Museums, bank branches and exhibition organisers want a machine that greets visitors, answers questions and holds attention in a busy hall. They need a humanoid promotional robot on wheels, ordered from a catalogue and run by reception staff. It must turn to people, nod, bow, gesture with both arms, shake a hand and pass over a card. It also shows pages on a touch screen that a standing visitor can use, prints receipts and issues cards. Staff refill both without tools.

It works indoors among adults and children, on hard floors without thresholds. People will lean on it, pull its arms and put fingers into gaps, so its arms must give way when forced. It parks itself in an existing charging bay. The emergency stop follows ISO 13850.

This is a premium product: appearance and safety come before cost. The maker is a small robot workshop with its own electronics bench. It can't pay for hardened moulds for large covers, and a few fitters assemble each robot by hand.

| Target | Limit |
|---|---|
| Yearly volume | 100 |
| Charging bay | 740 mm deep, supplies 30 V DC |
| Clear doorway, arms down | 850 mm |
| Height | at most 1,750 mm |
| Face height adjustment | at least 80 mm |
| Mass | at most 145 kg |
| Speed | at least 0.4 m/s |
| Hollows in the floor | up to 3 mm |
| Push without tipping, any pose | 250 N at 1.2 m |
| Load in each hand, arm outstretched | 0.3 kg |
| Gaps that close | 25 mm left for a finger (ISO 13854) |
| On-board supply | 24 V, at most 400 W |
| Work on one charge | 8 hours |
| Receipt paper | 80 mm wide |
| Cards | 85.6 × 54 × 0.76 mm |

## Design

### What sizes the robot

The push decides the base. At about 130 kg the robot weighs 1,275 N, so 250 N at 1.2 m needs 250 × 1,200 / 1,275 = 235 mm between the centre of mass and every tipping edge. The charging bay limits the depth.

The gestures ask for 19 body axes: one lift, two at the waist, two at the head and seven in each arm, counting the fingers as one.

### A base that stays upright

Two 200 mm hub motors drive and steer. The question is what stands around them.

| Layout | Push at 1.2 m, upright | Verdict |
|---|---|---|
| Two castors on the centre line | edge at 259 × 271 / 375 = 187 mm: about 200 N | fails; about 235 N even in a base as wide as the doorway |
| Four castors in the corners | edge at 246 mm, 237 after the springs lean: 252 N | chosen |

Six rigid wheels would lift the driven pair in any hollow, so the castors are sprung, with 4 mm of travel. Each spring is preloaded by 4 mm × 89 N/mm and acts at 17 mm of a 50 mm arm: 356 × 17 / 50 = 121 N at the wheel. On a level floor the driven wheels keep 1,275 − 4 × 121 = 791 N for grip.

Two 65 Ah lead batteries lie low between the wheels. Lithium would save about 30 kg, but a 100 kg robot would tip at 981 × 237 / 1,200 = 194 N. Here the lead is useful ballast.

### Lift and waist that hold without current

The carriage runs in four ball bushes on two 25 mm columns. The bushes stand 200 mm apart in height. With the lift at its bottom, a 250 N push at 1.2 m puts 250 × 847 / 200 = 1,059 N on the upper pair, or 529 N on each bush, which is rated at 980 N. At the column feet the bending is 250 × 0.882 / 2 = 110 N m each, or 72 MPa in a 25 mm shaft. The bow worked out below adds up to 188 N to each bush and 24 MPa to each column.

A 1,500 N screw actuator raises an estimated 50 kg, or 490 N, through 100 mm.

For the waist I weigh a geared motor with a brake against two screw actuators. The actuators win because they lock by their screws and give both axes. Together they pitch the torso on a steel cross: 2 × 900 N × 0.092 m = 166 N m upright. Against each other they roll it: 2 × 900 × 0.065 = 117 N m. At the lift's bottom a 250 N push from the side at 1.2 m puts 250 × 491 / 130 = 944 N on each, past their 900 N, and a full lean adds to it, so the maker must confirm what they hold at rest. A full bow with the arms forward moves the robot's centre of mass by an estimated 59 mm, which adds 1,275 × 0.059 = 75 N m.

### One geared joint, used ten times

A motor in line with a joint would block the way of the cables. So each shoulder, elbow and neck axis has its motor beside it, driving through module 1 gears of 18 and 72 teeth. The rotating joints turn on hollow spindles with a 13 mm bore, which passes the arm's cable and its 12 mm plug.

An arm weighs an estimated 8 kg, with its centre 0.25 m out: 8 × 9.8 × 0.25 + 0.3 × 9.8 × 0.62 = 21 N m. The shoulder motor gives 6.5 × 4 × 0.96 = 25 N m.

Slip clutches let the shoulders give way at 40 N m and the elbows and neck at 18. At the shoulder's limit the teeth carry 10 / 0.009 = 1,111 N, or 1,111 / (10 × 1 × 0.31) = 358 MPa, so the gears are hardened alloy steel. A second bearing beyond each shoulder pinion relieves the gear head.

A clutch also lets a hand wind up the cable. A screw head in a groove of the gear wheel therefore stops the rotating joints 93° each way from the middle. The head's tilt has a wheel with a shorter groove, which stops it just past 20°: pushed on through the clutch, the chin would close the last 5 mm under it.

Bus servos move the wrists. The one that bends the hand carries it on its two horns, but the one that rotates it only turns it. There, two bearings 17 mm apart take the load: a 50 N handshake puts 50 × 166 / 17 + 25 = 513 N on the nearer one.

### Fingers, gaps and the stop

At the bottom of the lift 25 mm remain between the torso and the pedestal's hard rims. A rubber safety edge stands 8 mm above the rims and is touched first. A bellows closes the waist, and guards keep fingers from the gears at shoulders, elbows and neck.

The stop button sits 608 mm up the pedestal's back, as 575 mm would fall 25 mm short of the 600 advised. A yellow plate 60 mm square lies round its 40 mm head, and an upright below and the collar above take the blow. The button and the safety edge act on a safety relay and a contactor. The computer stays on, and a separate reset button gives the drives their power back. Fifteen obstacle sensors ring the skirt and one looks out of the pedestal.

### Making a hundred a year

The frame is mostly flat plate that locates itself by bearings and edge screws. Hard moulds are excluded, and the covers are too large and too many to print, so most are vacuum formed. That asks for one pull direction, draft, soft reliefs and a trimmed rim. Shapes repeat where they can: one shape serves both skirt sides, and another both ears.

| Family | Material | Process |
|---|---|---|
| Chassis, deck, cage and arm plates, mostly 8 and 10 mm | aluminium 5052-H32 | laser cut, drilled, bored, tapped, anodised; the cage's front plate is also bent |
| Bearing housings, wrist spindles, pillars | aluminium 6061-T6 | turned |
| Hinge blocks, wrist housings | aluminium 6061-T6 | milled |
| Shoulder, elbow and neck spindles, axles, waist pins | steel C45 | turned |
| Gear wheels, pinions | steel 42CrMo4 | turned, hobbed, hardened |
| Lift columns | hardened shaft steel | turned ends |
| Battery straps, drawer tray | galvanised steel | laser cut, bent |
| Large covers, 3 mm | ABS | vacuum formed, trimmed, painted |
| Visor and ears | tinted and opal PC | vacuum formed, trimmed |
| Hands, elbow caps, cover posts, ducts | PA12 | powder printed |
| Wrist cradles | ABS | filament printed |

Motors, actuators, castors, bearings, screen, computer, printer and card dispenser are bought. The driver, power and ear light boards are made in house.

### Cables that follow the motion

The main harness lies in a free turn between deck and carriage, which must not be tied. One loom runs through each arm and one through the neck. Each drawer cable rolls in a loop. Cables are laid at a bend radius of 3.3 diameters where there is room.

### Assembly and service

The base comes first, then the carriage on its columns, which line up the bushes. Each arm is built on the bench with its side plate of the cage, and the head with the top plate, so a press reaches their bearings. Most covers go on last, from the base up.

Printer and dispenser ride out 290 mm at the back on a latched drawer and are filled from above, without tools: with the lift raised, a finger frees the latch from below. An arm comes off at its spindle flange and cable plug. Batteries are changed in the workshop, and changing a castor means removing skirt covers.

### Check against the brief

The table judges the model below. The changes asked for after it are still to be drawn, and all of them hold up its release.

| Target | Result |
|---|---|
| Charging bay 740 mm | met: 716 mm deep; the charger takes 30 V. Where the bay's contacts lie must be asked of the buyer, and parking tested |
| Doorway 850 mm | met: about 750 mm across the upper arms |
| Height 1,750 mm | met: 1,586 mm at full lift, hands not raised |
| Face adjustment 80 mm | met: 100 mm |
| Mass 145 kg | met: 130 kg |
| Speed 0.4 m/s | met: 290°/s on a 100 mm radius is 0.5 m/s |
| Hollows 3 mm | met: 4 mm of castor travel |
| Push 250 N, any pose | missed: 252 N upright, but about 194 N bowed with the arms forward |
| Hand load 0.3 kg | to be tested: 21 of 25 N m at the shoulder, on estimated weights; the load on the elbow's 8.4 N m has to be worked out |
| Finger gaps 25 mm | missed at the chin and the back of the head: 5 mm at full tilt; missed inside the elbow too: under 25 mm at full bend; and between hanging arm and chest: about 6 mm; wrists and fingers still to be worked out |
| 24 V, 400 W | 24 V met; 400 W to be tested, as software must limit simultaneous moves |
| 8 hours | to be tested: 1,250 Wh usable / 8 = 156 W mean |
| Paper and cards | met: slots 85 and 88 mm wide |
| Screen for a standing visitor | met: its middle 1,083 to 1,183 mm up, leaning 45° |
| ISO 13850 | missed: the only button, 608 mm up and on yellow, is at the back; there is none at the front |
| Volume 100 | planned without hard moulds; cost not worked out |

The weaker bow can't stay. Curing it by castors alone needs the front ones 235 − 183 = 52 mm further forward, outside the skirt, and the bay leaves only 24 mm for a deeper one. So skirt and castors must use most of that, low ballast must bring the robot near 145 kg, and the waist's strokes must be shortened until 250 N holds in every lean with the arms out; how far, and how deep a bow that leaves, has to be worked out.

A second stop button must be added at the front, also at least 600 mm up and on yellow; its room, and what backs the cover behind it, have to be worked out.

The chin is a bad pinch point. The tilt drive can reach 15 N m, about 150 N at 0.1 m, so it needs a force test. The inside of the elbow and the gap between arm and chest need one too. A longer neck spindle must lift the head by at least 25 − 5 = 20 mm, to 1,606 mm at full lift, and the neck cover, which rises with it, must lose at least 20 mm of radius where the head's rim swings toward it, yet still reach down over the pan's gears. A fixed stop must end the elbow's bend while 25 mm are left inside it, as a hand can push it on through its clutch; at what angle has to be worked out. The hanging upper arm comes within about 300 − 71 − 223 = 6 mm of the chest, so the shoulders must stand at least 19 mm further out, for which the doorway leaves 50 mm a side, and a fixed stop must end the swing there. The wrists have no clutch, and a 50 N handshake across the fingers, in the plane of the palm, puts 50 × 0.105 = 5.3 N m on a bending servo that stalls at 4.1 N m, so the servo needs a test as well. Both wrist servos need slip clutches that let go below 4.1 N m, with their encoders behind them, and the rotating one a stop for its cable, which may lengthen the wrist. The fingers' servos, which stall at 1 N m, need clutches too.

Clearance at the waist depends on the controller limiting pitch, roll and lift together. The foot of a ramp counts as a hollow and must be rounded off to suit the 4 mm of travel.

design.py (build123d, millimetres) builds the pieces and their assembly, and ends with product, the parts list, where each made piece names the folder of its shop programs. Its other words: bodies: what moves as one, the first standing still; joins: how the copies of a body hold; joints: a tree, each at 0 in the pose drawn; stops: copies that meet at the end of a range; loops: pins that close a linkage; couples: gears, screws, belts and cables; rolls: how it runs on the floor; springs: their two ends; cables: drawn only; order: each copy with the way it comes from, and how far; show: about six seconds of the product at work; along: threaded on before the wire is fixed; slings: cloth or cord fast to two bodies; limbs: a latch, tab or flap that bends as part of its piece; yearly: how many are made in a year; spec: the ratings, loads, sizes and flows of such a product; drives: what moves each axis; tools: tool points with their payload. Part 1 of 6:

FILE: design.py
"""Wheeled humanoid promotional robot: 19 body axes on a base with two hub motors."""
import math
from bisect import bisect
from contextlib import contextmanager
from dataclasses import dataclass, field, replace
from functools import cache
from itertools import accumulate

from build123d import *


SIDES, SIDE_NAMES = (-1, 1), {-1: "right", 1: "left"}  # as the robot has them

# ---------------------------------------------------------------- axes
TRACK, WHEEL_D = 490, 200
CASTOR_X, CASTOR_Y = 190, 268  # one castor in each corner of the skirt
CASTOR_D, CASTOR_TRAIL, CASTOR_TRAVEL = 50, 18, 4  # the wheels swing under the skirt's rim
LIFT_STROKE, LIFT_UP = 100, 75  # the lift stands this far up
WAIST_Y, PITCH_Z, ROLL_Z = 30, 758, 784
SHOULDER_Z, SWING_X = 1115, 300
UPPER_ARM, FOREARM, PALM = 240, 270, 105  # from axis to axis
ELBOW_BEND, WRIST_BEND = 68, 15
TILT_Z = 1340

# ---------------------------------------------------------------- holes and walls
CLEAR = {2: 2.4, 2.5: 2.9, 3: 3.4, 4: 4.5, 5: 5.5, 6: 6.6, 8: 9, 10: 11, 12: 13.5}  # clearance holes
PITCH = {2: 0.4, 2.5: 0.45, 3: 0.5, 4: 0.7, 5: 0.8, 6: 1, 8: 1.25, 10: 1.5, 12: 1.75}
SINK_D, PILOT = 6.8, 2.4  # countersink of the cover screws; pilot of a screw that forms its thread in plastic
SHELL = 3  # wall of the formed covers
LAYER, BOND = 0.5, 0.2  # between a cover and the one that it laps, or is glued to
SEAM = 0.5  # half the gap between two covers
TRIM_TIP = 2  # a cover without a flat rim is trimmed this many degrees off its pull
SKIN_TOLERANCE = 0.05  # twice this for a surface with a relief


# ---------------------------------------------------------------- modelling aids
UP = (Align.CENTER, Align.CENTER, Align.MIN)
DOWN = (Align.CENTER, Align.CENTER, Align.MAX)


def polar(r, angle, x=0.0, y=0.0):
    return x + r * math.cos(math.radians(angle)), y + r * math.sin(math.radians(angle))


def ring_of(r, count, first=0.0, x=0.0, y=0.0):
    return [polar(r, first + 360 * k / count, x, y) for k in range(count)]


def grid_of(dx, dy, x=0.0, y=0.0):
    return [(x + i * dx / 2, y + j * dy / 2) for i in SIDES for j in SIDES]


def both_sides(half):
    """A whole outline from the corners of its right half."""
    return half + [(-c[0], *c[1:]) for c in half[::-1] if c[0]]


def rounded_box(w, h, r, x=0.0, y=0.0):
    return [(x + i * w / 2, y + j * h / 2, r) for i, j in ((-1, -1), (1, -1), (1, 1), (-1, 1))]


def outline(corners):
    """The face inside corners (x, y) or (x, y, radius): straight lines and arcs."""
    points, runs = [Vector(*c[:2]) for c in corners], []
    for k, p in enumerate(points):
        r = corners[k][2] if len(corners[k]) > 2 else 0
        a, b = (points[k - 1] - p).normalized(), (points[(k + 1) % len(points)] - p).normalized()
        half = math.acos(max(-1, min(1, a.dot(b)))) / 2
        runs.append([p + a * (r / math.tan(half)), p + (a + b).normalized() * (r / math.sin(half) - r), p + b * (r / math.tan(half))] if r else [p])
    edges = []
    for run, after in zip(runs, runs[1:] + runs[:1]):
        if len(run) > 1:
            edges.append(Edge.make_three_point_arc(*run))
        if (after[0] - run[-1]).length > 1e-6:
            edges.append(Edge.make_line(run[-1], after[0]))
    face = Face(Wire(edges))
    return face if face.normal_at().Z > 0 else -face


def spot(at, axis, x_dir=None):
    """A place whose z points along axis."""
    return Plane(origin=at, x_dir=x_dir, z_dir=axis).location


class Skin:
    """A smooth outer surface along z through rows (z, x0, x1, y0, y1, n). n: 2 an ellipse, 3 full, 5 nearly square.
    reliefs and side_reliefs (corners, height, blend) are raised or sunk in its front and its sides; lean and fall are the draft of its sides and its ends, from y = 0; keel is that of its back, from x = 0."""

    def __init__(self, rows, reliefs=(), side_reliefs=(), frame=Location(), lean=0.04, fall=0.0, keel=0.0):
        self.rows, self.reliefs, self.side_reliefs, self.frame, self.lean, self.fall, self.keel = rows, reliefs, side_reliefs, Plane(frame), lean, fall, keel
        self.steps = [math.hypot(b[0] - a[0], max(abs(v - u) for u, v in zip(a[1:5], b[1:5]))) for a, b in zip(rows, rows[1:])]
        self.runs = [0, *accumulate(self.steps)]
        rates = [[(v - u) / h for u, v in zip(a, b)] for a, b, h in zip(rows, rows[1:], self.steps)]
        self.slopes = [rates[0], *([2 * p * q / (p + q) if p * q > 0 else 0 for p, q in zip(a, b)] for a, b in zip(rates, rates[1:])), rates[-1]]

    @cache
    def row(self, run):
        k = min(max(bisect(self.runs, run) - 1, 0), len(self.steps) - 1)
        h = self.steps[k]
        t = (run - self.runs[k]) / h
        return [(1 + 2 * t) * (1 - t) ** 2 * a + t * (1 - t) ** 2 * h * p + t * t * (3 - 2 * t) * b + t * t * (t - 1) * h * q
                for a, b, p, q in zip(self.rows[k], self.rows[k + 1], self.slopes[k], self.slopes[k + 1])]

    def run_at(self, z):
        return crossing(lambda run: self.row(run)[0] - z, 0, self.runs[-1])

    def point(self, run, turn):
        """turn goes round from the front (-y) toward +x."""
        z, x0, x1, y0, y1, n = self.row(run)
        s, c = math.sin(math.radians(turn)), math.cos(math.radians(turn))
        r = (abs(s) ** n + abs(c) ** n) ** (-1 / n)
        y = (y0 if c > 0 else self.keel * (x1 - x0) / 2 * r * abs(s) - y1) * r * c
        x = (x0 + x1) / 2 + ((x1 - x0) / 2 - self.lean * abs(y)) * r * s
        return (x + math.copysign(1, s) * sum(relief_at(y, z, *r) for r in self.side_reliefs),
                y - (c > 0) * sum(relief_at(x, z, *r) for r in self.reliefs), z - self.fall * abs(y) * (2 * run / self.runs[-1] - 1))

    def normal(self, run, turn):
        a = [q - p for p, q in zip(self.point(run, turn - 0.5), self.point(run, turn + 0.5))]
        b = [q - p for p, q in zip(self.point(run - 1, turn), self.point(run + 1, turn))]
        n = a[1] * b[2] - a[2] * b[1], a[2] * b[0] - a[0] * b[2], a[0] * b[1] - a[1] * b[0]
        return [v / math.hypot(*n) for v in n]

    def off(self, run, turn, out):
        return self.frame.from_local_coords(tuple(p + out * n for p, n in zip(self.point(run, turn), self.normal(run, turn))))

    def place(self, z, turn, out=0.0, level=False):
        """A place on the surface, its x round the section and its z along the normal, or, if level, square to the skin's axis."""
        run = self.run_at(z)
        for _ in range(3):
            run = self.run_at(z - out * self.normal(run, turn)[2])
        at = self.off(run, turn, out)
        axis = self.off(run, turn, out + 1) - at
        axis = (axis - self.frame.z_dir * (level * axis.dot(self.frame.z_dir))).normalized()
        return spot(at, axis, self.frame.z_dir.cross(axis))

    def height(self, point, z, turn):
        """How far a point near z and turn lies outside the surface."""
        p, run = self.frame.to_local_coords(point), self.run_at(z)
        for _ in range(8):
            q = Vector(self.point(run, turn))
            a, b = Vector(self.point(run + 0.1, turn)) - q, Vector(self.point(run, turn + 0.1)) - q
            run, turn = run + 0.08 * (p - q).dot(a) / a.dot(a), turn + 0.08 * (p - q).dot(b) / b.dot(b)
        return (p - Vector(self.point(run, turn))).dot(Vector(self.normal(run, turn)))

    def turn_at(self, z, x):
        """The turn at which the front lies at x."""
        return crossing(lambda turn: self.point(self.run_at(z), turn)[0] - x, -90, 90)

    def turn_along(self, z, y):
        """The turn at which the right side lies at y."""
        return crossing(lambda turn: self.point(self.run_at(z), turn)[1] - y, 0, 180)

    def face(self, span, turns, out, view, step):
        first, last = (self.run_at(z) for z in span)
        girth = max(max(r[2] - r[1], r[4] - r[3]) for r in (self.row(first), self.row((first + last) / 2), self.row(last))) * math.radians(turns[1] - turns[0]) / 2
        rows, columns = max(round((last - first) / step), 8), min(max(round(girth / step), 12), 90)
        sections = [[view.to_local_coords(self.off(first + (last - first) * i / rows, turns[0] + (turns[1] - turns[0]) * j / columns, out)) for j in range(columns + 1)] for i in range(rows + 1)]
        return Face.make_surface_from_array_of_points(sections, tol=SKIN_TOLERANCE * (1 + bool(self.reliefs or self.side_reliefs)), min_deg=3, max_deg=3)

    def wall(self, span, turns, out, thickness, view=Plane.XY, step=6):
        """A piece of the surface as a solid wall whose outside stands off by out."""
        outer, inner = (self.face(span, turns, o, view, step) for o in (out, out - thickness))
        rims = [Face.make_surface_from_curves(a, b) for a, b in zip(outer.edges(), inner.edges())]
        return Solid(Shell([outer, inner, *rims])).fix()


def crossing(f, low, high):
    for _ in range(40):
        mid = (low + high) / 2
        low, high = (mid, high) if f(mid) < 0 else (low, mid)
    return low


def relief_at(u, v, corners, height, blend):
    """Height of a relief that rises over blend inside a convex outline, given anticlockwise, with softened corners."""
    gaps = [((b[0] - a[0]) * (v - a[1]) - (b[1] - a[1]) * (u - a[0])) / math.dist(a, b) for a, b in zip(corners, corners[1:] + corners[:1])]
    least, soft = min(gaps), blend / 4
    t = min(max((least - soft * math.log(sum(math.exp((least - g) / soft) for g in gaps))) / blend, 0), 1)
    return height * t * t * (3 - 2 * t)


LEVEL, SQUARE = True, False  # a cover screw that goes into the edge of a plate: lying level, or square to the skin


@dataclass(eq=False)
class Cover:
    """A vacuum-formed cover, cut from a skin. It is drawn in its view, whose z is the way it leaves the tool."""
    skin: Skin
    span: tuple  # the part of the skin that the tool takes: from z to z,
    turns: tuple  # and from turn to turn
    view: Plane
    edge: list  # trim line in the view
    floor: float  # where the rim is cut off
    out: float = 0.0  # how far it lies over the skin
    wall: float = SHELL
    windows: list = field(default_factory=list)
    screws: list = field(default_factory=list)  # (z, turn) of its countersunk screws
    bores: list = field(default_factory=list)  # (z, turn, diameter) of round openings square to the skin
    ports: list = field(default_factory=list)  # (place, diameter) of other round openings
    armholes: list = field(default_factory=list)  # (place, diameter) of openings that are milled from the side
    sink: float = 0.3  # how far the cone of a countersink runs on above its seat
    step: float = 6
    tipped: bool = False

    @property
    def frame(self):
        """The piece's own coordinates."""
        return Plane(self.view.location * Pos(0, sum(c[1] for c in self.edge) // len(self.edge), self.floor) * Rot(-TRIM_TIP * self.tipped, 0, 0))

    @property
    def place(self):
        return self.frame.location

    def seat(self, z, turn, level=False):
        return self.skin.place(z, turn, self.out, level)

    @cache
    def rest(self, z, turn, level=False, half=None):
        """The place behind a screw at which a boss or the edge of a plate meets the inside of the cover."""
        seat = self.seat(z, turn, level) * Pos(0, 0, -self.wall)
        rim = grid_of(2 * half[0], 2 * half[1]) if half else ring_of(4.5, 8)
        return seat * Pos(0, 0, -0.05 - max(self.skin.height((seat * Pos(x, y)).position, z, turn) - self.out + self.wall for x, y in [(0, 0), *rim]) * 1.03)

    def openings(self):
        """(place, diameter) of the bores and ports, in the piece's coordinates."""
        return [(self.place.inverse() * p, d) for p, d in [*((self.seat(z, turn), d) for z, turn, d in self.bores), *self.ports]]


def lapped(outer, inner):
    """Two covers that the same screws hold, as one thick wall."""
    return replace(outer, wall=outer.out - inner.out + inner.wall)


@cache
def cover_screw_hole(rise=0.3):
    with BuildPart() as hole:
        with BuildSketch(Plane.XZ):
            Polygon((0, 3), (SINK_D / 2 + rise, 3), (SINK_D / 2 + rise, rise), (CLEAR[3] / 2, (CLEAR[3] - SINK_D) / 2), (CLEAR[3] / 2, -6), (0, -6), align=None)
        revolve()
    return hole.part


def formed_cover(cover):
    with BuildPart() as shell:
        add(cover.skin.wall(cover.span, cover.turns, cover.out, cover.wall, cover.frame, cover.step))
        with BuildSketch(Plane(cover.place.inverse() * cover.view.location).offset(cover.floor - 30 * cover.tipped)):
            add(outline(cover.edge))
            for window in cover.windows:
                add(outline(window), mode=Mode.SUBTRACT)
        extrude(amount=600, mode=Mode.INTERSECT)
        if cover.tipped:
            Box(900, 900, 600, align=UP, mode=Mode.INTERSECT)
        if cover.screws:
            with Locations([cover.place.inverse() * cover.seat(*screw) for screw in cover.screws]):
                add(cover_screw_hole(cover.sink).transform_geometry(Matrix()), mode=Mode.SUBTRACT)
        for place, d in cover.openings() + [(cover.place.inverse() * p, d) for p, d in cover.armholes]:
            with Locations(place):
                Cylinder(d / 2, 30, mode=Mode.SUBTRACT)
    return shell.part


HALF_TURN = Rot(0, 0, 180)


def same(place):
    return place


def half_turned(place):
    return HALF_TURN * place


def mirrored(place, plane=Plane.YZ):
    """Where the mirror image of a piece stands, if that is mirrored in its own yz plane."""
    flip = lambda v: v - plane.z_dir * (2 * v.dot(plane.z_dir))
    was = Plane(place)
    return spot(plane.origin + flip(was.origin - plane.origin), flip(was.z_dir), -flip(was.x_dir))


@dataclass(eq=False)
class Post:
    """A printed post from a plate of the frame to the inside of a cover. foot is the plate's face; the post leans out by reach."""
    cover: Cover
    screw: tuple
    foot: Plane
    reach: float = 18
    peg: float = -12  # from its screw; in a hole of the plate, it aims the post

    @property
    def place(self):
        rest = Plane(self.cover.rest(*self.screw))
        seat, axis = self.foot.to_local_coords(rest.origin), rest.z_dir - self.foot.z_dir * rest.z_dir.dot(self.foot.z_dir)
        return spot(self.foot.from_local_coords((seat.X, seat.Y)) - axis.normalized() * (self.reach + POST_TOE), self.foot.z_dir, axis)


POST_TOE, POST_FOOT, POST_W, POST_BOSS, POST_PEG = 13, 5, 11, 15, (3.1, 2.4)


def cover_post(post):
    boss = post.place.inverse() * post.cover.rest(*post.screw)
    neck, heel = (boss * Pos(0, 0, -POST_BOSS)).position, min(post.peg + 3, 0)
    with BuildPart() as body:
        with BuildSketch(Plane.XZ):
            SlotCenterPoint(((POST_TOE + neck.X) / 2, neck.Z / 2 - 1), (neck.X, neck.Z), POST_W)
        extrude(amount=POST_W / 2, both=True)
        split(bisect_by=Plane.XY)
        with Locations(boss):
            Cylinder(4.5, POST_BOSS, align=DOWN)
        with BuildSketch(), Locations(((POST_TOE + heel) / 2, 0)):
            SlotCenterToCenter(POST_TOE - heel, POST_W + 3)
        extrude(amount=POST_FOOT)
        with Locations((post.peg, 0)):
            Cylinder(POST_PEG[0] / 2, POST_PEG[1], align=DOWN)
        holes(CLEAR[4], [(0, 0)], 12)
        with Locations(boss):
            Cylinder(PILOT / 2, 12, align=DOWN, mode=Mode.SUBTRACT)
    return body.part


def holes(d, places, depth=300):
    """Plain holes, each to both sides of its place. A tapped hole is drawn at its thread's diameter."""
    with Locations(list(places)):
        Cylinder(d / 2, depth, mode=Mode.SUBTRACT)


@cache
def blind_thread(d, depth):
    core, floor = (d - PITCH[d]) / 2, -depth - 3 * PITCH[d]
    with BuildPart() as hole:
        with BuildSketch(Plane.XZ):
            Polygon((0, 0), (0, floor - 0.6 * core), (core, floor), (core, -depth), (d / 2, -depth), (d / 2, 0), align=None)
        revolve()
    return hole.part


def tapped(d, places, depth):
    """Blind tapped holes, each down from its place."""
    tool = blind_thread(d, depth)
    with Locations(list(places)):
        add(tool, mode=Mode.SUBTRACT)


LEAD_IN = 0.5


def lead_ins(d, places):
    """Chamfers at the mouths of holes, each down from its place."""
    with Locations(list(places)):
        Cone(d / 2, d / 2 + LEAD_IN, LEAD_IN, align=DOWN, mode=Mode.SUBTRACT)


def on(z, points, way=1):
    """Places on the level z, looking up or down."""
    return [spot((x, y, z), (0, 0, way), (1, 0, 0)) for x, y in points]


def on_edge(points, angle, thickness):
    """Places in the middle of a plate's edge, which looks the way of angle."""
    return [spot((x, y, thickness / 2), (*polar(1, angle), 0)) for x, y in points]


def flat(places):
    return [(p.position.X, p.position.Y) for p in places]


def ear(rest, length):
    """The tongue of a plate that reaches to a cover."""
    tip = Plane(rest)
    along, across = tip.z_dir, Vector(-tip.z_dir.Y, tip.z_dir.X)
    return outline([tuple(tip.origin - along * a + across * b)[:2] for a, b in ((0, -4.5), (0, 4.5), (length, 7), (length, -7))])


def turned(profile):
    """A body of revolution about z from (radius, z) corners."""
    with BuildPart() as body:
        with BuildSketch(Plane.XZ):
            add(outline(profile))
        revolve()
    return body.part


def rod_profile(d, low, high, bore=0.0, edge=0.5):
    return [(bore / 2, low), (d / 2 - edge, low), (d / 2, low + edge), (d / 2, high - edge), (d / 2 - edge, high), (bore / 2, high)]


def bent_section(line, t, radius):
    """The section of a sheet whose middle follows line, with bends of that inner radius."""
    points = [Vector(*p) for p in line]
    ways = [(b - a).normalized() for a, b in zip(points, points[1:])]
    sides = []
    for s in SIDES:
        corners = []
        for k, p in enumerate(points):
            a, b = ways[max(k - 1, 0)], ways[min(k, len(ways) - 1)]
            q = p + Vector(-a.Y - b.Y, a.X + b.X) * (s * t / 2 / (1 + a.dot(b)))
            corners.append((q.X, q.Y, (radius + t * (a.cross(b).Z * s < 0)) * (0 < k < len(ways))))
        sides.append(corners)
    return outline(sides[0] + sides[1][::-1])


BACKLASH = 0.08


def gear_face(teeth, module=1.0, backlash=BACKLASH):
    """Involute teeth of 20 degrees; one tooth points along x."""
    pitch, edges = module * teeth / 2, []
    base, root, tip = pitch * math.cos(math.radians(20)), pitch - 1.25 * module, pitch + module
    involute = lambda r: math.degrees(math.tan(a := math.acos(min(base / r, 1))) - a)
    half = lambda r: 90 / teeth - math.degrees(backlash / 2 / pitch) + involute(pitch) - involute(r)
    foot = max(base, root)
    for k in range(teeth):
        at = lambda r, s, more=0: polar(r, 360 * (k + more) / teeth + s * half(r))
        for s in SIDES:
            edges.append(Edge.make_three_point_arc(at(foot, s), at((foot + tip) / 2, s), at(tip, s)))
            edges += [Edge.make_line(at(root, s), at(foot, s))] if foot > root else []
        edges += [Edge.make_line(at(tip, -1), at(tip, 1)), Edge.make_line(at(root, 1), at(root, -1, 1))]
    face = Face(Wire(edges))
    return face if face.normal_at().Z > 0 else -face


# ---------------------------------------------------------------- the skin
FROM_FRONT = Plane((0, 0, 0), (1, 0, 0), (0, -1, 0))
FROM_BACK = Plane((0, 0, 0), (-1, 0, 0), (0, 1, 0))
FROM_RIGHT = Plane((0, 0, 0), (0, 1, 0), (1, 0, 0))
FROM_ABOVE = Plane.XY
FROM_BELOW = Plane((0, 0, 0), (1, 0, 0), (0, 0, -1))
FRONT, BACK, RIGHT = (-90, 90), (90, 270), (0, 180)
UNDER = -SHELL - LAYER


def centred(rows):
    return [(z, -half, half, -front, back, n) for z, half, front, back, n in rows]


def taper(low, high, *halves):
    """A symmetric outline from height low to high, with its half widths evenly spread."""
    return both_sides([(half, low + (high - low) * k / (len(halves) - 1)) for k, half in enumerate(halves)])


# Skirt and pedestal: z, half width, half depth, fullness.
SKIRT_LOW, SKIRT_TOP, SKIRT_SEAM, PEDESTAL_TOP = 55, 322, 238, 656
BAND_Z, CHASSIS_Z, CHASSIS_T = 146, 82, 10
LOWER_ROWS = centred([(z, half, deep, deep, n) for z, half, deep, n in [
    (25, 226, 283, 3.4), (42, 262, 314, 3.4), (55, 288, 336, 3.4), (69, 307, 352, 3.4), (87, 315, 358, 3.4), (108, 309, 352, 3.4), (130, 298, 340, 3.4), (158, 295, 336, 3.4),
    (183, 302, 341, 3.4), (200, 292, 331, 3.4), (240, 251, 284, 3.2), (280, 208, 232, 3), (320, 166, 177, 3), (345, 145, 149, 3), (380, 129, 131, 3),
    (450, 123, 125, 3), (520, 130, 135, 3), (580, 141, 150, 3), (630, 148, 160, 3), (652, 146, 156, 3), (680, 136, 142, 3)]])
HATCH = taper(270, 478, 36, 62)  # the sunk field low on the pedestal
SONAR_FIELD = both_sides([(34, 494), (64, 590), (58, 636)])
LOWER = Skin(LOWER_ROWS, lean=0)
PEDESTAL = Skin(LOWER_ROWS, [(HATCH, -4, 13), (SONAR_FIELD, -6, 16)], lean=0)
SEAM_BANDS = [[(-420, 172), (-236, 172), (-140, 240), (-140, 262), (-420, 262)], [(-420, 20), (-236, 20), (-236, 104), (-258, 132), (-420, 132)]]  # sunk, behind the front seam of the skirt's sides
SKIRT_SIDES = Skin(LOWER_ROWS, side_reliefs=[(band, -3, 14) for front in SEAM_BANDS for band in (front, [(-y, z) for y, z in front[::-1]])], lean=0)
HIPS = Skin(LOWER_ROWS, side_reliefs=[(both_sides([(60, 312), (95, 385), (0, 520)]), 30, 62)], lean=0)

SONAR_W, SONAR_H, SONAR_PITCH = 50, 20, 30
FRONT_SONARS, BACK_SONARS, SIDE_SONARS = (-149, -82, 0, 82, 149), (-165, -60, 60, 165), (-205, 0, 205)
PEDESTAL_SONAR_Z = 557
DOCK_CAMERA = (-50, 176)


def sonar_place(turn):
    return LOWER.place(BAND_Z, turn, level=True)


def sonar_window(turn, view):
    """The opening of an obstacle sensor, as the cutter sees it along the view."""
    seat = Plane(view.location.inverse() * sonar_place(turn))
    slant = abs(seat.z_dir.X)
    wide = SONAR_W * math.sqrt(1 - slant ** 2) + 6 * slant + 0.6
    return rounded_box(wide, SONAR_H + 0.2, SONAR_H / 2 - 1, seat.origin.X - 1.5 * seat.z_dir.X, BAND_Z)


FRONT_TURNS = [LOWER.turn_at(BAND_Z, x) for x in FRONT_SONARS]
BACK_TURNS = [180 - LOWER.turn_at(BAND_Z, x) for x in BACK_SONARS]
SIDE_TURNS = [LOWER.turn_along(BAND_Z, y) for y in SIDE_SONARS]
CHASSIS_MID = CHASSIS_Z + CHASSIS_T / 2
SKIRT_SCREWS = [(z, s * LOWER.turn_at(z, x)) for x, z in ((72, 312), (65, 286)) for s in SIDES]
SKIRT_FRONT = Cover(LOWER, (25, 390), (-88, 88), FROM_FRONT, both_sides([
    (SKIRT_SEAM, SKIRT_LOW), (SKIRT_SEAM, 256), (216, 250, 20), (160, 208, 10.5), (150, 262, 60), (158, 314, 12), (121, 362), (104, 334, 25), (70, SKIRT_TOP, 60)]), 92,
    windows=[sonar_window(turn, FROM_FRONT) for turn in FRONT_TURNS], screws=SKIRT_SCREWS,
    bores=[(DOCK_CAMERA[1], LOWER.turn_at(DOCK_CAMERA[1], DOCK_CAMERA[0]), 8)], tipped=True)
SERVICE_FLAP = Cover(LOWER, (225, 345), (-42, 42), FROM_FRONT, both_sides([(47, 246, 14), (56, 276, 5), (76, 281, 8), (84, SKIRT_TOP - 1, 4)]), 120, 2 + BOND, 2,
                     ports=[(SKIRT_FRONT.seat(*screw), 8) for screw in SKIRT_SCREWS])  # bonded on, it doesn't open
SKIRT_BACK = Cover(LOWER, (25, 350), (92, 268), FROM_BACK, taper(SKIRT_LOW, SKIRT_TOP - SEAM, SKIRT_SEAM, SKIRT_SEAM), 90,
                   windows=[sonar_window(turn, FROM_BACK) for turn in BACK_TURNS],
                   screws=[(z, 180 + turn) for z, turn in SKIRT_SCREWS[:2]] + [(CHASSIS_MID, 180 + s * 25, LEVEL) for s in SIDES])
SIDE_SCREWS = [(z, LOWER.turn_along(z, s * y), *level) for z, y, *level in ((CHASSIS_MID, 276, LEVEL), (217, 220)) for s in SIDES]
SKIRT_SIDE = Cover(SKIRT_SIDES, (42, 300), (20, 160), FROM_RIGHT, taper(SKIRT_LOW, 248, 330, 330), SKIRT_SEAM + 2 * SEAM,
                   windows=[sonar_window(turn, FROM_RIGHT) for turn in SIDE_TURNS], screws=SIDE_SCREWS)
WING_TOP = 338
HIP_SCREWS = [(325, 90 + s * 18) for s in SIDES]
WING = Cover(SKIRT_SIDES, (183, 380), (10, 170), FROM_RIGHT, taper(204, WING_TOP - SEAM, 330, 330), 130, UNDER, step=7,
             ports=[(place, CLEAR[3]) for place in (*(HIPS.place(*screw) for screw in HIP_SCREWS), *(SKIRT_SIDE.seat(*screw) for screw in SIDE_SCREWS[2:]))])
FLANK = Cover(LOWER, (300, 680), (5, 175), FROM_RIGHT, taper(WING_TOP + SEAM, PEDESTAL_TOP, 170, 170), 63, UNDER, screws=[(z, 90, SQUARE) for z in (400, 515)])
HIP_COVER = Cover(HIPS, (280, 540), (25, 155), FROM_RIGHT, both_sides([(84, 312, 10), (84, 370, 60), (0, 505, 25)]), 90, screws=HIP_SCREWS, tipped=True)
PEDESTAL_SCREWS = [(443, s * PEDESTAL.turn_at(443, 40), SQUARE) for s in SIDES]
PEDESTAL_FRONT = Cover(PEDESTAL, (300, 680), (-88, 88), FROM_FRONT, both_sides([
    (70, SKIRT_TOP + 2 * SEAM, 58), (91, 330.3), (66, 385, 120), (70, 455, 200), (118, 555, 200), (146, 626, 12), (76, PEDESTAL_TOP, 220)]), 20, screws=PEDESTAL_SCREWS,
    ports=[(PEDESTAL.place(PEDESTAL_SONAR_Z, 0) * Pos(0, s * SONAR_PITCH / 2), 16.25) for s in SIDES], step=5, tipped=True)
STOP_BUTTON_Z, STOP_KEY = 608, (3.2, 11.2)  # the notch of a 22 mm panel hole, and how far it lies from the middle
PANEL = {"Stop button": (STOP_BUTTON_Z, 180), "Reset button": (480, 171), "Main switch": (480, 189), "Brake release switch": (440, 171), "Charging socket": (400, 171), "Usb socket": (400, 189)}
PEDESTAL_BACK = Cover(LOWER, (300, 680), (92, 268), FROM_BACK, taper(SKIRT_TOP + SEAM, PEDESTAL_TOP, 190, 190), 90,
                      screws=[(z, 180 + turn, SQUARE) for z, turn, _ in PEDESTAL_SCREWS] + [(STOP_BUTTON_Z - 36, 180, SQUARE)],
                      ports=[(LOWER.place(*PANEL["Stop button"]) * Pos(0, STOP_KEY[1]), STOP_KEY[0]), *((LOWER.place(*at), 22.25 if piece == "Stop button" else 16.25) for piece, at in PANEL.items())])
STOP_BACKGROUND = Cover(LOWER, (565, 650), (160, 200), FROM_BACK, rounded_box(60, 60, 12, 0, STOP_BUTTON_Z), 130, 2 + BOND, 2,
                        ports=[(LOWER.place(*PANEL["Stop button"]), 31)])  # bonded on, round the button's flange

SLEEVE_Z, SLEEVE_SCREW_Z, SLEEVE_HALF = (615, 715), 645, (113, 106)  # its top stays a finger's gap under the cage in every lean; a bellows goes on from there
SLEEVE_SPAN = (SLEEVE_Z[0] - 17, SLEEVE_Z[1] + 18)
SLEEVE_SKIN = Skin(centred([(z, *SLEEVE_HALF, SLEEVE_HALF[1], 4.5) for z in SLEEVE_SPAN]), lean=0.03)
SLEEVE = Cover(SLEEVE_SKIN, SLEEVE_SPAN, FRONT, FROM_FRONT, taper(*SLEEVE_Z, 125, 125), SEAM, screws=[(SLEEVE_SCREW_Z, s * 78, LEVEL) for s in SIDES])

# Torso: z, half width, front, back, fullness.
TORSO_LOW, CHEST_LOW, BELLY_TOP, ARMHOLE_X, NECK_NOTCH = 756, 912, 1027, 226, 60
COLLAR_TOP = 1256  # the neck's collar goes on from here
TORSO_ROWS = centred([
    (742, 136, 148, 140, 3.4), (756, 159, 170, 158, 3.4), (774, 175, 187, 169, 3.3), (800, 186, 197, 175, 3.2), (845, 200, 204, 180, 3.2), (910, 217, 210, 184, 3.2),
    (1027, 229, 215, 187, 3.2), (1060, 233, 214, 187, 3.2), (1085, 235, 205, 186, 3.2), (1140, 237, 153, 180, 3.2), (1183, 232, 111, 168, 3.2), (1206, 209, 93, 152, 3),
    (1227, 168, 83, 132, 2.8), (1249, 129, 78, 111, 2.6), (1277, 108, 75, 92, 2.4), (1287, 88, 72, 80, 2.2), (1296, 56, 56, 56, 2)])
TORSO = Skin(TORSO_ROWS, lean=0.055)
SIDE_PADS = [(taper(806, 918, 108, 128), 5, 18)]  # raised on both sides of the waist
BELLY_SKIN = Skin(TORSO_ROWS, [(both_sides([(132, 800), (158, 890), (120, 911)]), -7, 20)], SIDE_PADS, lean=TORSO.lean)
LOIN_SKIN = Skin(TORSO_ROWS, side_reliefs=SIDE_PADS, lean=TORSO.lean)
RECEIPT_SLOT, CARD_SLOT = (102, 16, -88, 870), (115, 22, 78, 841)  # width, height, x, z
DEPTH_WINDOW, SPEAKER_X, SPEAKER_Z = (112, 20, 0, 1062), 88, 1005
SCREEN_W, SCREEN_H, SCREEN_T, SCREEN_LEAN = 264, 175, 16, 45
SCREEN_FACE = Plane((0, -163, 1158), (1, 0, 0), (0, -1, 1))
SCREEN_CABLE, SCREEN_PORT = (0, 5), (40, 20)  # it passes the display's three plugs side by side
SCREEN_POSTS, SOUND_SLOT, SOUND_Z = grid_of(170, 46, 0, 17), (42, 18), 1102


def through_chest(x, y):
    """Where a line square to the screen passes through the chest."""
    return SCREEN_FACE.location * Pos(x, y, -SCREEN_T - 8)


def slot(w, h, x, z, play=0.0):
    return rounded_box(w + play, h + play, 3.5, x, z)


SHOULDER_TRIM = Cover(TORSO, (1160, 1296), RIGHT, FROM_RIGHT, both_sides([(0, 1198, 120), (78, 1180, 40), (122, 1204, 20), (180, 1204), (180, 1290)]), 107, 0.8, screws=[(1236, 90 + s * 18) for s in SIDES])


def under_trim(screw):
    return [(flip(SHOULDER_TRIM.seat(*screw)), CLEAR[3]) for flip in (same, mirrored)]


ARMHOLE_D = 136
ARMHOLES = [(spot((s * ARMHOLE_X, 0, SHOULDER_Z), (s, 0, 0)), ARMHOLE_D) for s in SIDES]
BELLY_SCREWS, BELLY_NOTCH = [(TORSO_LOW + 10, 0), *((z, s * turn) for z, turn in ((880, 70), (946, 53)) for s in SIDES)], (38, TORSO_LOW + 4)
LAPPING_SCREWS = [*HIP_SCREWS, *SIDE_SCREWS[2:], *SHOULDER_TRIM.screws, *BELLY_SCREWS[3:]]  # each holds two covers
CHEST = Cover(TORSO, (880, 1296), FRONT, FROM_FRONT, both_sides([(ARMHOLE_X, CHEST_LOW), (ARMHOLE_X, COLLAR_TOP), (NECK_NOTCH, COLLAR_TOP), (NECK_NOTCH, 1224, 12)]), SEAM, UNDER,
              windows=[slot(*DEPTH_WINDOW), slot(SCREEN_PORT[0], 22, 0, round(through_chest(*SCREEN_CABLE).position.Z))]
              + [rounded_box(46, 7, 3.4, s * 48, 1126 + 13 * k) for s in SIDES for k in range(3)]
              + [slot(*SOUND_SLOT, s * SPEAKER_X, SOUND_Z) for s in SIDES],  # the display's plugs, the fan's inlets and the speakers' mouths, behind the screen
              ports=[*((through_chest(*p), 13) for p in SCREEN_POSTS), *((BELLY_SKIN.place(*screw), CLEAR[3]) for screw in BELLY_SCREWS[3:]), *under_trim(SHOULDER_TRIM.screws[0])], armholes=ARMHOLES)
BELLY = Cover(BELLY_SKIN, (742, 1060), FRONT, FROM_FRONT, both_sides([(BELLY_NOTCH[0] - 8, BELLY_NOTCH[1], 11), (BELLY_NOTCH[0], TORSO_LOW), (240, TORSO_LOW), (240, BELLY_TOP), (220, BELLY_TOP),
                                                                     (200, 1004, 25), (160, 923, 30)]), SEAM,
              windows=[slot(*s, 0.2) for s in (RECEIPT_SLOT, CARD_SLOT)], screws=BELLY_SCREWS, bores=[(832 + 12 * k, s * 66, 8) for s in SIDES for k in range(3)])
UPPER_BACK = Cover(TORSO, (990, 1296), BACK, FROM_BACK, both_sides([(ARMHOLE_X, BELLY_TOP - 10), (ARMHOLE_X, COLLAR_TOP)]), SEAM, UNDER,
                   windows=[rounded_box(110, 7, 3.4, 0, 1075 + 14 * k) for k in range(5)], screws=[(1050, 180 + s * 52) for s in SIDES], ports=under_trim(SHOULDER_TRIM.screws[1]), armholes=ARMHOLES)
SERVICE_COVER = Cover(LOIN_SKIN, (742, 1060), BACK, FROM_BACK, taper(TORSO_LOW, BELLY_TOP, 240, 240), SEAM,
                      screws=[(z, 180 + s * turn) for z, turn in ((856, 27), (925, 12)) for s in SIDES])

CHIN_Z, EAR_Z, EAR_RISE = 1300, 1447, 9.6
HEAD_ROWS = centred([(z, half, depth, depth, n) for z, half, depth, n in (
    (1283, 28, 52, 2.8), (1290, 52, 72, 2.8), (1300, 77, 91, 2.8), (1322, 101, 111, 3), (1360, 116, 126, 3.2), (1430, 121, 128, 3.2), (1490, 121, 113, 3.2),
    (1526, 116, 90, 3.2), (1543, 102, 68, 3), (1554, 62, 40, 2.6), (1561, 4, 2, 2))])
HEAD_DRAFT = {"lean": 0.015, "fall": 0.03}
HEAD = Skin(HEAD_ROWS, **HEAD_DRAFT)
VISOR_SKIN = Skin(HEAD_ROWS, [(taper(1498, 1540, 68, 64), -2.5, 10)], **HEAD_DRAFT)
EAR_SKIN = Skin(HEAD_ROWS, side_reliefs=[(both_sides([(72, 1324), (96, 1378), (94, 1455), (48, 1538)]), EAR_RISE, 32)], **HEAD_DRAFT)
CAMERA_X, CAMERA_Z = 22, 1518
HEAD_CAMERAS = [VISOR_SKIN.place(CAMERA_Z, VISOR_SKIN.turn_at(CAMERA_Z, s * CAMERA_X), level=True) for s in SIDES]
CROWN, MICROPHONE_D = Pos(0, 0, HEAD_ROWS[-1][0]), 14
FACE_EDGE = both_sides([(76, CHIN_Z), (93, 1390, 300), (98, 1470, 300), (97, 1570)])
VISOR = Cover(VISOR_SKIN, (1283, 1561), FRONT, FROM_FRONT, FACE_EDGE, SEAM, BOND - LAYER, ports=[*((place, 9) for place in HEAD_CAMERAS), (CROWN, MICROPHONE_D)], step=5)
HEAD_BACK = Cover(HEAD, (1283, 1561), BACK, FROM_BACK, taper(CHIN_Z, 1570, 97, 97), SEAM, screws=[(1420, 180 + s * 22) for s in SIDES], ports=[(CROWN, MICROPHONE_D)], step=5)
HEAD_SIDE = Cover(EAR_SKIN, (1286, 1555), (14, 166), FROM_RIGHT, taper(CHIN_Z + 3, 1570, 150, 150), 72, UNDER, screws=[(EAR_Z + s * 15, 90, LEVEL) for s in SIDES], step=5)

# Arm, laid along x from the swing axis, or from the elbow: distance, underside, top, front, back, fullness.
ALONG_X = Plane((0, 0, 0), (0, 0, -1), (1, 0, 0)).location
ARM_SEAM, ARM_SPLIT, BULKHEAD_X, TWIST_X = 64, -16, 54, 100
SHOULDER_SLOT = (36, 39)  # how far it runs past the swing axis, and its half height


def limb(rows):
    return Skin([(x, -top, -under, -front, back, n) for x, under, top, front, back, n in rows], frame=ALONG_X)


SHOULDER_SKIN = limb([(-66, -66, 52, 12, 12, 2.8), (-59, -81, 64, 30, 30, 3), (-45, -94, 74, 49, 49, 3.2), (-22, -100, 78, 63, 63, 3.4), (5, -100, 77, 68, 68, 3.6),
                      (35, -97, 70, 69, 69, 3.6), (60, -88, 67, 68, 68, 3.3), (76, -82, 66, 66, 66, 3.2)])
SHOULDER_SCREWS = [(BULKHEAD_X + 4, turn, LEVEL) for turn in (-38, 22)]
SHOULDER_SHELL = Cover(SHOULDER_SKIN, (-66, 76), FRONT, FROM_FRONT, [(-60, -110), (ARM_SEAM - SEAM, -110), (ARM_SEAM - SEAM, 90), (-60, 90), (-60, SHOULDER_SLOT[1]),
                       (*SHOULDER_SLOT, 14), (SHOULDER_SLOT[0], -SHOULDER_SLOT[1], 14), (-60, -SHOULDER_SLOT[1])], SEAM, screws=SHOULDER_SCREWS, sink=1.2, step=4)
SHOULDER_LID = Cover(SHOULDER_SKIN, (-66, 60), (100, 260), FROM_BACK, rounded_box(98, 2 * SHOULDER_SLOT[1] + 12, 8, 7), 12, 2 + BOND, 2, step=6)  # it shuts the slot of the rear shell
SHOULDER_PAD = Cover(SHOULDER_SKIN, (20, 76), (5, 85), FROM_FRONT, [(50, -92), (ARM_SEAM - SEAM, -92), (ARM_SEAM - SEAM, -57, 3), (32, -53, 10)], 32, 2 + BOND, 2, step=4)


def split_limb(rows, frame):
    """A limb whose covers part in the frame's xy plane: distance, underside, top, half width, fullness."""
    return Skin([(x, -half, half, -top, -under, n) for x, under, top, half, n in rows], frame=frame * Plane((0, 0, 0), (0, 1, 0), (1, 0, 0)).location * Rot(0, 0, 180))


UPPER_END = 180  # the black top ends here, against the hood of the elbow's caps
UPPER_SKIN = split_limb([(52, -53, 78, 64, 2.8), (64, -53, 78, 64, 2.8), (84, -53, 81, 65, 2.8), (104, -53, 86, 66, 2.8), (124, -58, 89, 66, 2.8), (156, -58, 89, 66, 2.8), (178, -53, 87, 65, 2.8),
                         (204, -52, 82, 63, 2.8), (234, -48, 72, 60, 2.8)], Pos(0, 0, ARM_SPLIT))
UPPER_TOP = Cover(UPPER_SKIN, (52, 204), FRONT, FROM_ABOVE, rounded_box(UPPER_END - ARM_SEAM - SEAM, 160, 0, (UPPER_END + ARM_SEAM + SEAM) / 2), ARM_SPLIT + SEAM,
                  screws=[(TWIST_X - 4, s * 35, LEVEL) for s in SIDES], sink=1.2, step=5)
BICEPS = [(ARM_SPLIT - z, x) for x, z in ((108, -72), (124, 20), (146, 46), (184, 48), (204, 18), (186, -72))][::-1]  # the raised band on the white shell
BICEPS_SKIN = Skin(UPPER_SKIN.rows, side_reliefs=[(BICEPS, 5, 20)], frame=UPPER_SKIN.frame.location, lean=0, keel=0.04)
BICEPS_SHELL = Cover(BICEPS_SKIN, (52, 234), RIGHT, FROM_FRONT, [(ARM_SEAM + SEAM, -90), (216, -90), (216, -27), (204, -12, 30), (203, 50, 38), (132, 51, 40), (113, -10, 14), (ARM_SEAM + SEAM, -14)],
                     SEAM, SHELL + LAYER, screws=[(TWIST_X - 4, turn, LEVEL) for turn in (101, 146)], step=4)

FOREARM_PARTING = Pos(0, 0, -56) * Rot(0, -12, 0)  # the seam between the black and the white half runs aslant
PARTED = Plane(FOREARM_PARTING)
FOREARM_SKIN = split_limb([(45, -27, 32, 46, 2.5), (60, -37, 44, 53, 2.5), (76, -44, 57, 57, 2.5), (96, -47, 74, 60, 2.5), (114, -48, 82, 61, 2.5), (140, -48, 79, 61, 2.5), (190, -47, 63, 54, 2.4),
                           (240, -48, 50, 49, 2.3), (295, -48, 46, 50, 2.2)], FOREARM_PARTING)
SCOOP = [polar(25, angle, -40, 104) for angle in range(0, 360, 60)]  # sunk round the screws by the elbow
SCOOPED_SKIN = Skin(FOREARM_SKIN.rows, side_reliefs=[(SCOOP, -3.5, 16)], frame=FOREARM_SKIN.frame.location, lean=0.06)
FOREARM_INNER = Cover(SCOOPED_SKIN, (45, 295), FRONT, PARTED, [(y, x, *r) for x, y, *r in both_sides([(34, 101, 16), (46, 88, 12), (57, 76), (70, 76), (70, 238), (38, 245, 30), (24, 264, 20)])][::-1],
                      SEAM, screws=[(x, s * turn) for x, turn in ((105, 62), (192, 66)) for s in SIDES], step=5)
FOREARM_OUTER = Cover(FOREARM_SKIN, (45, 295), BACK, Plane(FOREARM_PARTING * Rot(180, 0, 0)), [(y, x, *r) for x, y, *r in both_sides([(34, 58, 30), (70, 86), (70, 238)])][::-1], SEAM,
                      screws=[(140, 180 + s * 66) for s in SIDES], step=5)


# ---------------------------------------------------------------- the list of pieces and the bench
PIECES, COPIES, BODIES, JOINS, STEPS = {}, {}, {}, [], [[]]
JOINTS, COUPLES, DRIVES, STOPS, LOOPS, TOOLS, CABLES, SLINGS, LIMBS, SPRINGS = [], [], [], [], [], [], [], [], [], []
FRAME = ("aluminium 5052-H32", "black anodised aluminium")
MACHINED = ("aluminium 6061-T6", "aluminium")
SHAFT_STEEL, GEAR_STEEL = ("steel C45", "nickel steel"), ("alloy steel 42CrMo4", "blackened steel")
WHITE, BLACK = ("ABS", "#f1f0ec paint"), ("ABS", "#0b0b0d paint")
OPAL = ("PC", "#f1f0ec plastic")  # unpainted opal diffuser sheet, which the ear lights shine through
NYLON, WHITE_NYLON, GREY_NYLON = ("PA12", "black plastic"), ("PA12", "#f1f0ec paint"), ("PA12", "#55565a plastic")


def listed(entry):
    def register(make):
        name = make.__name__.removeprefix("make_")
        PIECES[name.replace("_", " ").capitalize()] = entry if "bought" in entry else {"folder": name, **entry}
        return cache(make)
    return register


def made(material, finish):
    return listed({"material": material, "finish": finish})


def bought(name, material, finish, grams, threads=(), **more):
    return listed({"bought": name, "material": material, "finish": finish, "grams": grams, **({"threads": list(threads)} if threads else {}), **more})


def thread(d, start, end, male=False, pitch=None):
    return {"male": male, "d": d, "pitch": pitch or PITCH[d], "from": list(start), "to": list(end)}


def threads_in(d, places, depth):
    return [thread(d, p.position, (p * Pos(0, 0, -depth)).position) for p in places]


def copies(name, shape):
    return [place * shape for place in COPIES[name]]


def step(names, way, travel):
    STEPS[-1].append({"put": list(names), "from": list(way), "travel": travel})


@contextmanager
def group(name, way, travel):
    """What is put inside is built aside, and comes to its place as one."""
    STEPS.append([])
    yield
    STEPS[-2].append({"group": name, "steps": STEPS.pop()})
    step(["@" + name], way, travel)


def join(a, b, how):
    JOINS.append([a, b, how])


def joint(name, kind, parent, child, axis, limits=None, **more):
    """At the origin of the child's frame, in which axis is given."""
    JOINTS.append({"name": name, "type": kind, "on": parent.name, "moves": child.name, "at": child.point(0, 0, 0), "axis": child.way(*axis), **({"range": list(limits)} if limits else {}), **more})


def drive(name, by, rated, peak, speed, brake=True, **more):
    DRIVES.append({"joint": name, "by": by, "rated": rated, "peak": peak, "speed": speed, "brake": brake, **more})


def unit(way, travel, *names):
    """The parts of a bought unit, which come together."""
    step(names, way, travel)
    return list(names)

class Link:
    """One body of the robot, and a frame in which its pieces are placed."""

    def __init__(self, name, frame=Location()):
        self.name, self.frame = name, frame
        BODIES.setdefault(name, [])

    def at(self, place):
        return Link(self.name, self.frame * place)

    def point(self, *at):
        return [round(v, 4) for v in (self.frame * Pos(*at)).position]

    def way(self, *way):
        return [round(v, 6) + 0.0 for v in (self.frame * Pos(*way)).position - self.frame.position]

    def add(self, piece, place=Location()):
        COPIES.setdefault(piece, []).append(self.frame * place)
        BODIES[self.name].append(f"{piece}-{len(COPIES[piece])}")
        return BODIES[self.name][-1]

    def put(self, piece, place=Location(), travel=40, way=None):
        """Adds a copy that comes along its own z, or along way."""
        name = self.add(piece, place)
        step([name], self.way(*way) if way else self.at(place).way(0, 0, 1), travel)
        return name

    def put_all(self, piece, places, travel=40):
        names = [self.add(piece, p) for p in places]
        for way in dict.fromkeys(ways := [tuple(self.at(p).way(0, 0, 1)) for p in places]):
            step([n for n, w in zip(names, ways) if w == way], way, travel)
        return names

    def screws(self, kind, d, length, places, travel=0):
        name = f"{kind} screw M{d}x{length}"
        PIECES[name] = {"bought": f"{SCREW_STANDARDS[kind]} M{d}x{length}", "finish": "stainless steel"}
        return self.put_all(name, places, travel or length + 2)

    def standoffs(self, d, length, places):
        name = f"Standoff M{d}x{length}"
        PIECES[name] = {"bought": f"male-female hexagon standoff M{d} x {length} + {2 * d}, brass", "material": "brass", "finish": "brass", "grams": round(0.025 * d * d * length, 1),
                        "threads": [thread(d, (0, 0, -0.75), (0, 0, -2 * d), True), thread(d, (0, 0, length), (0, 0, max(length - 10, 1.5)))]}
        return self.put_all(name, places, 2 * d + 2)


# ---------------------------------------------------------------- standard parts
# Every machine screw goes in with a medium thread locker; those through ABS and PC covers, which it would crack, have a dry nylon patch instead.
SCREW_STANDARDS = {"Cap": "ISO4762", "Button": "ISO7380", "Countersunk": "ISO10642", "Set": "ISO4026"}
CAP_HEADS = {2.5: 4.5, 3: 5.5, 4: 7, 5: 8.5, 6: 10, 8: 13, 10: 16}
HEX_KEYS = {2.5: 2, 3: 2.5, 4: 3, 5: 4, 6: 5, 8: 6, 10: 8}
BEARING_BORE, BEARING_D, BEARING_W, INNER_RING_D = 20, 32, 7, 23.8  # 6804
SEAT_D, JOURNAL_R, HUB_BORE = 31.99, 10.005, 20.02  # N7 for its outer ring, k5 for its inner ring; what slides onto that shaft


@cache
def make_screw(kind, d, length):
    r, rim = d / 2, 0.95 * d if d < 6 else 0.875 * d
    head = {"Cap": [(r, 0), (CAP_HEADS[d] / 2, 0), (CAP_HEADS[d] / 2, d), (0, d)],
            "Button": [(r, 0), (rim, 0), (0.55 * d, 0.55 * d), (0, 0.55 * d)],
            "Countersunk": [(r, -0.62 * d), (1.12 * d, 0), (0, 0)], "Set": [(r, 0), (0, 0)]}[kind]
    body = turned([(0, -length), (r, -length), *head])
    with BuildPart() as screw:
        add(body)
        with BuildSketch(Plane.XY.offset(head[-1][1])):
            RegularPolygon(HEX_KEYS[d] / 2 * (1 if kind == "Cap" else 0.7), 6, major_radius=False)
        extrude(amount=-0.42 * d, mode=Mode.SUBTRACT)
    return screw.part


@cache
def make_standoff(d, length):
    with BuildPart() as standoff:
        with BuildSketch():
            RegularPolygon(CAP_HEADS[d] / 2, 6, major_radius=False)
        extrude(amount=length)
        Cylinder(d / 2, 2 * d, align=DOWN)
        holes(d, [(0, 0, length)], 2 * min(10, length - 1.5))
    return standoff.part


def plastics_screw(length):
    body = turned([(0, -length), (1.5, -length), (1.5, -1.86), (3.36, 0), (0, 0)])
    with BuildPart() as screw:
        add(body)
        with BuildSketch():
            RegularPolygon(1.1, 6)
        extrude(amount=-1.3, mode=Mode.SUBTRACT)
    return screw.part


@bought("countersunk thread-forming screw for plastics 3 x 12", "stainless steel", "stainless steel", 0.7, [thread(3, (0, 0, -1.86), (0, 0, -12), True, -1.3)])
def make_cover_screw():
    return plastics_screw(12)


@bought("countersunk thread-forming screw for plastics 3 x 16", "stainless steel", "stainless steel", 0.9, [thread(3, (0, 0, -1.86), (0, 0, -16), True, -1.3)])
def make_long_cover_screw():
    return plastics_screw(16)


def tapping_screw(length):
    body = turned([(0, -length), (1.45, 2.3 - length), (1.45, 0), (2.75, 0), (2, 2.4), (0, 2.4)])
    with BuildPart() as screw:
        add(body)
        with Locations(Pos(0, 0, 2.4), Pos(0, 0, 2.4) * Rot(0, 0, 90)):
            Box(3, 0.7, 2.6, mode=Mode.SUBTRACT)
    return screw.part


@listed({"bought": "TAPPING 2.9x19"})
def make_tapping_screw():
    return tapping_screw(19)


@listed({"bought": "TAPPING 2.9x13"})
def make_short_tapping_screw():
    return tapping_screw(13)


@listed({"bought": "BEARING 6804"})
def make_bearing_inner_ring():
    return turned([(BEARING_BORE / 2, 0), (INNER_RING_D / 2, 0), (INNER_RING_D / 2, BEARING_W), (BEARING_BORE / 2, BEARING_W)])


@listed({"bought": "BEARING 6804"})
def make_bearing_outer_ring():
    return turned(rod_profile(BEARING_D, 0, BEARING_W, INNER_RING_D + 0.4, 0.3))


PINION_BEARING = (8, 11.5, 19, 6)  # 698: bore, inner ring, outside, width


@listed({"bought": "BEARING 698"})
def make_pinion_bearing_inner_ring():
    bore, ring, _, width = PINION_BEARING
    return turned([(bore / 2, 0), (ring / 2, 0), (ring / 2, width), (bore / 2, width)])


@listed({"bought": "BEARING 698"})
def make_pinion_bearing_outer_ring():
    _, ring, d, width = PINION_BEARING
    return turned(rod_profile(d, 0, width, ring + 0.4, 0.3))


WRIST_BEARING = (25, 28.8, 37)  # 6805: bore, inner ring, outside; as wide as the 6804


@listed({"bought": "BEARING 6805"})
def make_wrist_bearing_inner_ring():
    bore, ring, _ = WRIST_BEARING
    return turned([(bore / 2, 0), (ring / 2, 0), (ring / 2, BEARING_W), (bore / 2, BEARING_W)])


@listed({"bought": "BEARING 6805"})
def make_wrist_bearing_outer_ring():
    _, ring, d = WRIST_BEARING
    return turned(rod_profile(d, 0, BEARING_W, ring + 0.4, 0.3))


DOWEL, DOWEL_TIGHT, DOWEL_SLIP = (2.5, 10), 2.48, 2.53  # its two reamed holes


@listed({"bought": "ISO2338 2.5x10"})
def make_dowel():
    return turned(rod_profile(DOWEL[0], 0, DOWEL[1], edge=0.25))


@bought("shim ring 20 x 24 x 1", "spring steel", "steel", 1)
def make_shim_ring():
    return turned([(10.05, 0), (11.9, 0), (11.9, 1), (10.05, 1)])


CLIP_T, CLIP_GROOVE_D, CLIP_GROOVE_W = 1.2, 19, 1.3


@bought("shaft circlip DIN 471 20 x 1.2, groove 19 x 1.3", "spring steel", "blackened spring steel", 1.3, flexible=True)
def make_circlip():
    with BuildPart() as clip:
        with BuildSketch():
            with Locations((0, 0.4)):
                Circle(11.5)
            with Locations((0, -11)):
                RectangleRounded(10, 4.6, 1.5)
            Circle(CLIP_GROOVE_D / 2, mode=Mode.SUBTRACT)
            with Locations((0, -11)):
                Rectangle(2, 8, mode=Mode.SUBTRACT)
        extrude(amount=CLIP_T)
        holes(1.8, [(s * 3, -11.3) for s in SIDES])
    return clip.part


KEY_W, KEY_H, KEY_L, KEY_FLOOR = 6, 4, 14, 7.5  # DIN 6885-3 on a 20 shaft


@bought("parallel key DIN 6885-3 A 6 x 4 x 14", "steel C45", "steel", 2.4)
def make_key():
    with BuildPart() as key:
        with BuildSketch():
            SlotOverall(KEY_L, KEY_W)
        extrude(amount=KEY_H)
    return key.part


SPRING_PIN_D = 6


@bought("slotted spring pin ISO 8752 6 x 40, heavy duty", "spring steel", "oiled spring steel", 5.3)
def make_spring_pin():
    return turned(rod_profile(SPRING_PIN_D, -20, 20, 3.6, 0.6))


def lock_nut(d, flats, height):
    with BuildPart() as nut:
        with BuildSketch():
            RegularPolygon(flats / 2, 6, major_radius=False)
            Circle(d / 2, mode=Mode.SUBTRACT)
        extrude(amount=height)
    return nut.part


@listed({"bought": "ISO10511 M4"})
def make_post_nut():
    return lock_nut(4, 7, 5)


SMALL_HOLE, MEDIUM_HOLE, LARGE_HOLE = 16, 24, 30  # where cables pass a plate; the small bush's 13.6 bore passes a loom's plug


def cable_bush(d, length):
    bore, r = d / 2 - 1.2, d / 2 - 0.1
    return turned([(bore, -length), (r, -length), (r, 0), (r + 1.5, 0), (r + 1.5, 1.2), (bore + 0.8, 1.2), (bore, 0.4)])


@bought("nylon cable bush for a 16 mm hole", "nylon", "black plastic", 0.5)
def make_small_cable_bush():
    return cable_bush(SMALL_HOLE, PLATE)


@bought("nylon cable bush for a 24 mm hole", "nylon", "black plastic", 0.9)
def make_medium_cable_bush():
    return cable_bush(MEDIUM_HOLE, CHASSIS_T)


@bought("nylon cable bush for a 30 mm hole", "nylon", "black plastic", 1.2)
def make_large_cable_bush():
    return cable_bush(LARGE_HOLE, DECK_T)


def fit_cable_bushes(link, size, plate, places):
    for bush in link.put_all(f"{size} cable bush", places, 12):
        join(bush, plate, "glue")


@dataclass
class Case:
    """A bought box on two ears, with a row of sockets toward its -y, and where it stands."""
    size: tuple
    place: Location
    fins: int = 0
    sockets: int = 3
    studs: tuple = ()  # where terminal studs stand on its top

    @property
    def ears(self):
        return [(s * (self.size[0] / 2 + 8), 0) for s in SIDES]

    def mouth(self, k):
        w, d, h = self.size
        return Pos(w * ((k + 1) / (self.sockets + 1) - 0.5), -d / 2, h / 2 - 2)

    def socket(self, k):
        """Where a cable leaves socket k."""
        return self.place * self.mouth(k) * Rot(90, 0, 0)

    def stud(self, k):
        return self.place * Pos(*self.studs[k], self.size[2] + STUD[1])


STUD = (6, 8)


def cased_unit(box):
    w, d, h = box.size
    with BuildPart() as case:
        Box(w, d, h, align=UP)
        fillet(case.edges().filter_by(Axis.Z), 3)
        with BuildSketch():
            RectangleRounded(w + 28, 20, 4)
        extrude(amount=2)
        holes(CLEAR[4], box.ears)
        if box.fins:
            with Locations((0, 0, h)), GridLocations((w - 16) / box.fins, 0, box.fins, 1):
                Box(4, d + 2, 10, mode=Mode.SUBTRACT)
        if box.studs:
            with Locations(on(h, box.studs)):
                Cylinder(STUD[0] / 2, STUD[1], align=UP)
        for k in range(box.sockets):
            with Locations(box.mouth(k)):
                Box(w / (box.sockets + 4), 8, 8, mode=Mode.SUBTRACT)
    return case.part


def ears_of(boxes, plate=Location()):
    return [p for box in boxes for p in under(plate.inverse() * box.place, box.ears)]


def fit_unit(link, piece, box):
    link.put(piece, box.place, 20)
    link.at(box.place).screws("Button", 4, 8, on(2, box.ears))


def fit_posts(link, posts, foot, sheet=0, travel=0):
    """Those of the posts that stand on the face foot. A sheet too thin to tap takes nuts."""
    for piece, (post, places) in posts.items():
        if post.foot == foot:
            link.put_all(piece, places, 12)
            link.screws("Button", 4, 14 if sheet else 10, [place * Pos(0, 0, POST_FOOT) for place in places], travel)
            if sheet:
                link.put_all("Post nut", [place * Pos(0, 0, -sheet) * Rot(180, 0, 0) for place in places], 8)


def feet_on(posts, foot, plate=Location(), pegs=False):
    """Where the screws of the posts on the face foot, or their pegs, go into its plate."""
    return [p for post, places in posts.values() if post.foot == foot for p in flat(plate.inverse() * place * Pos(post.peg * pegs, 0) for place in places)]


def post_holes(posts, foot, plate=Location(), every=1):
    for d, pegs in ((4, False), (CLEAR[3], True)):
        holes(d, feet_on(posts, foot, plate, pegs)[::every])


def fit_cover(link, piece, cover, flip=same, travel=150, screws=True):
    name = link.put(piece, flip(cover.place), travel, tuple(Plane(flip(cover.view.location)).z_dir))
    if screws:
        fit_cover_screws(link, cover, flip)
    return name


def fit_cover_screws(link, cover, flip=same):
    for screw in cover.screws:
        place = flip(cover.seat(*screw) * Pos(0, 0, -0.04))
        link.screws("Countersunk", 3, 10, [place]) if len(screw) > 2 else link.put("Long cover screw" if screw in LAPPING_SCREWS else "Cover screw", place, 18)


# ---------------------------------------------------------------- circuit boards
BOARD_T, BOARD_LIFT = 1.6, 6
DRIVER_BOARD, DRIVER_HOLES, DRIVER_AMPS = (72, 48), [(-31, 0), (31, 0)], 2.9
DRIVER_PLUGS = [((0, 17.5), (0, -19.5)), *(((s * 21, 18), (s * 26, -19.5)) for s in SIDES)]  # rail and bus; each motor and its encoder
EDGE_PLUG = (-12, -19.5)
POWER_BOARD, POWER_HOLES = (110, 66), grid_of(100, 56)
POWER_TERMINALS = {"BATTERY": (-38, -22), "CONTACTOR": (-18, -22), "GND": (8, -22), "DRIVE": (32, -22)}
POWER_OUTLETS = {"ELECTRONICS": (-36, 22), "SERVOS": (-19, 22), "DECK": (-3, 22), "TORSO": (15, 22), "WHEELS": (35, 22), "RELAY": (-49, 6)}
EAR_BOARD = both_sides([(82, -60, 16), (0, 88, 24)])
EAR_BOARD_BORE, EAR_HOLES = 46, [(-34, -50), (34, -50), (0, 52)]


def bare_board(corners, screws, bore=0):
    with BuildPart() as board:
        with BuildSketch():
            add(outline(corners))
            if bore:
                Circle(bore / 2, mode=Mode.SUBTRACT)
        extrude(amount=BOARD_T)
        holes(3.2, screws)
    return board.part
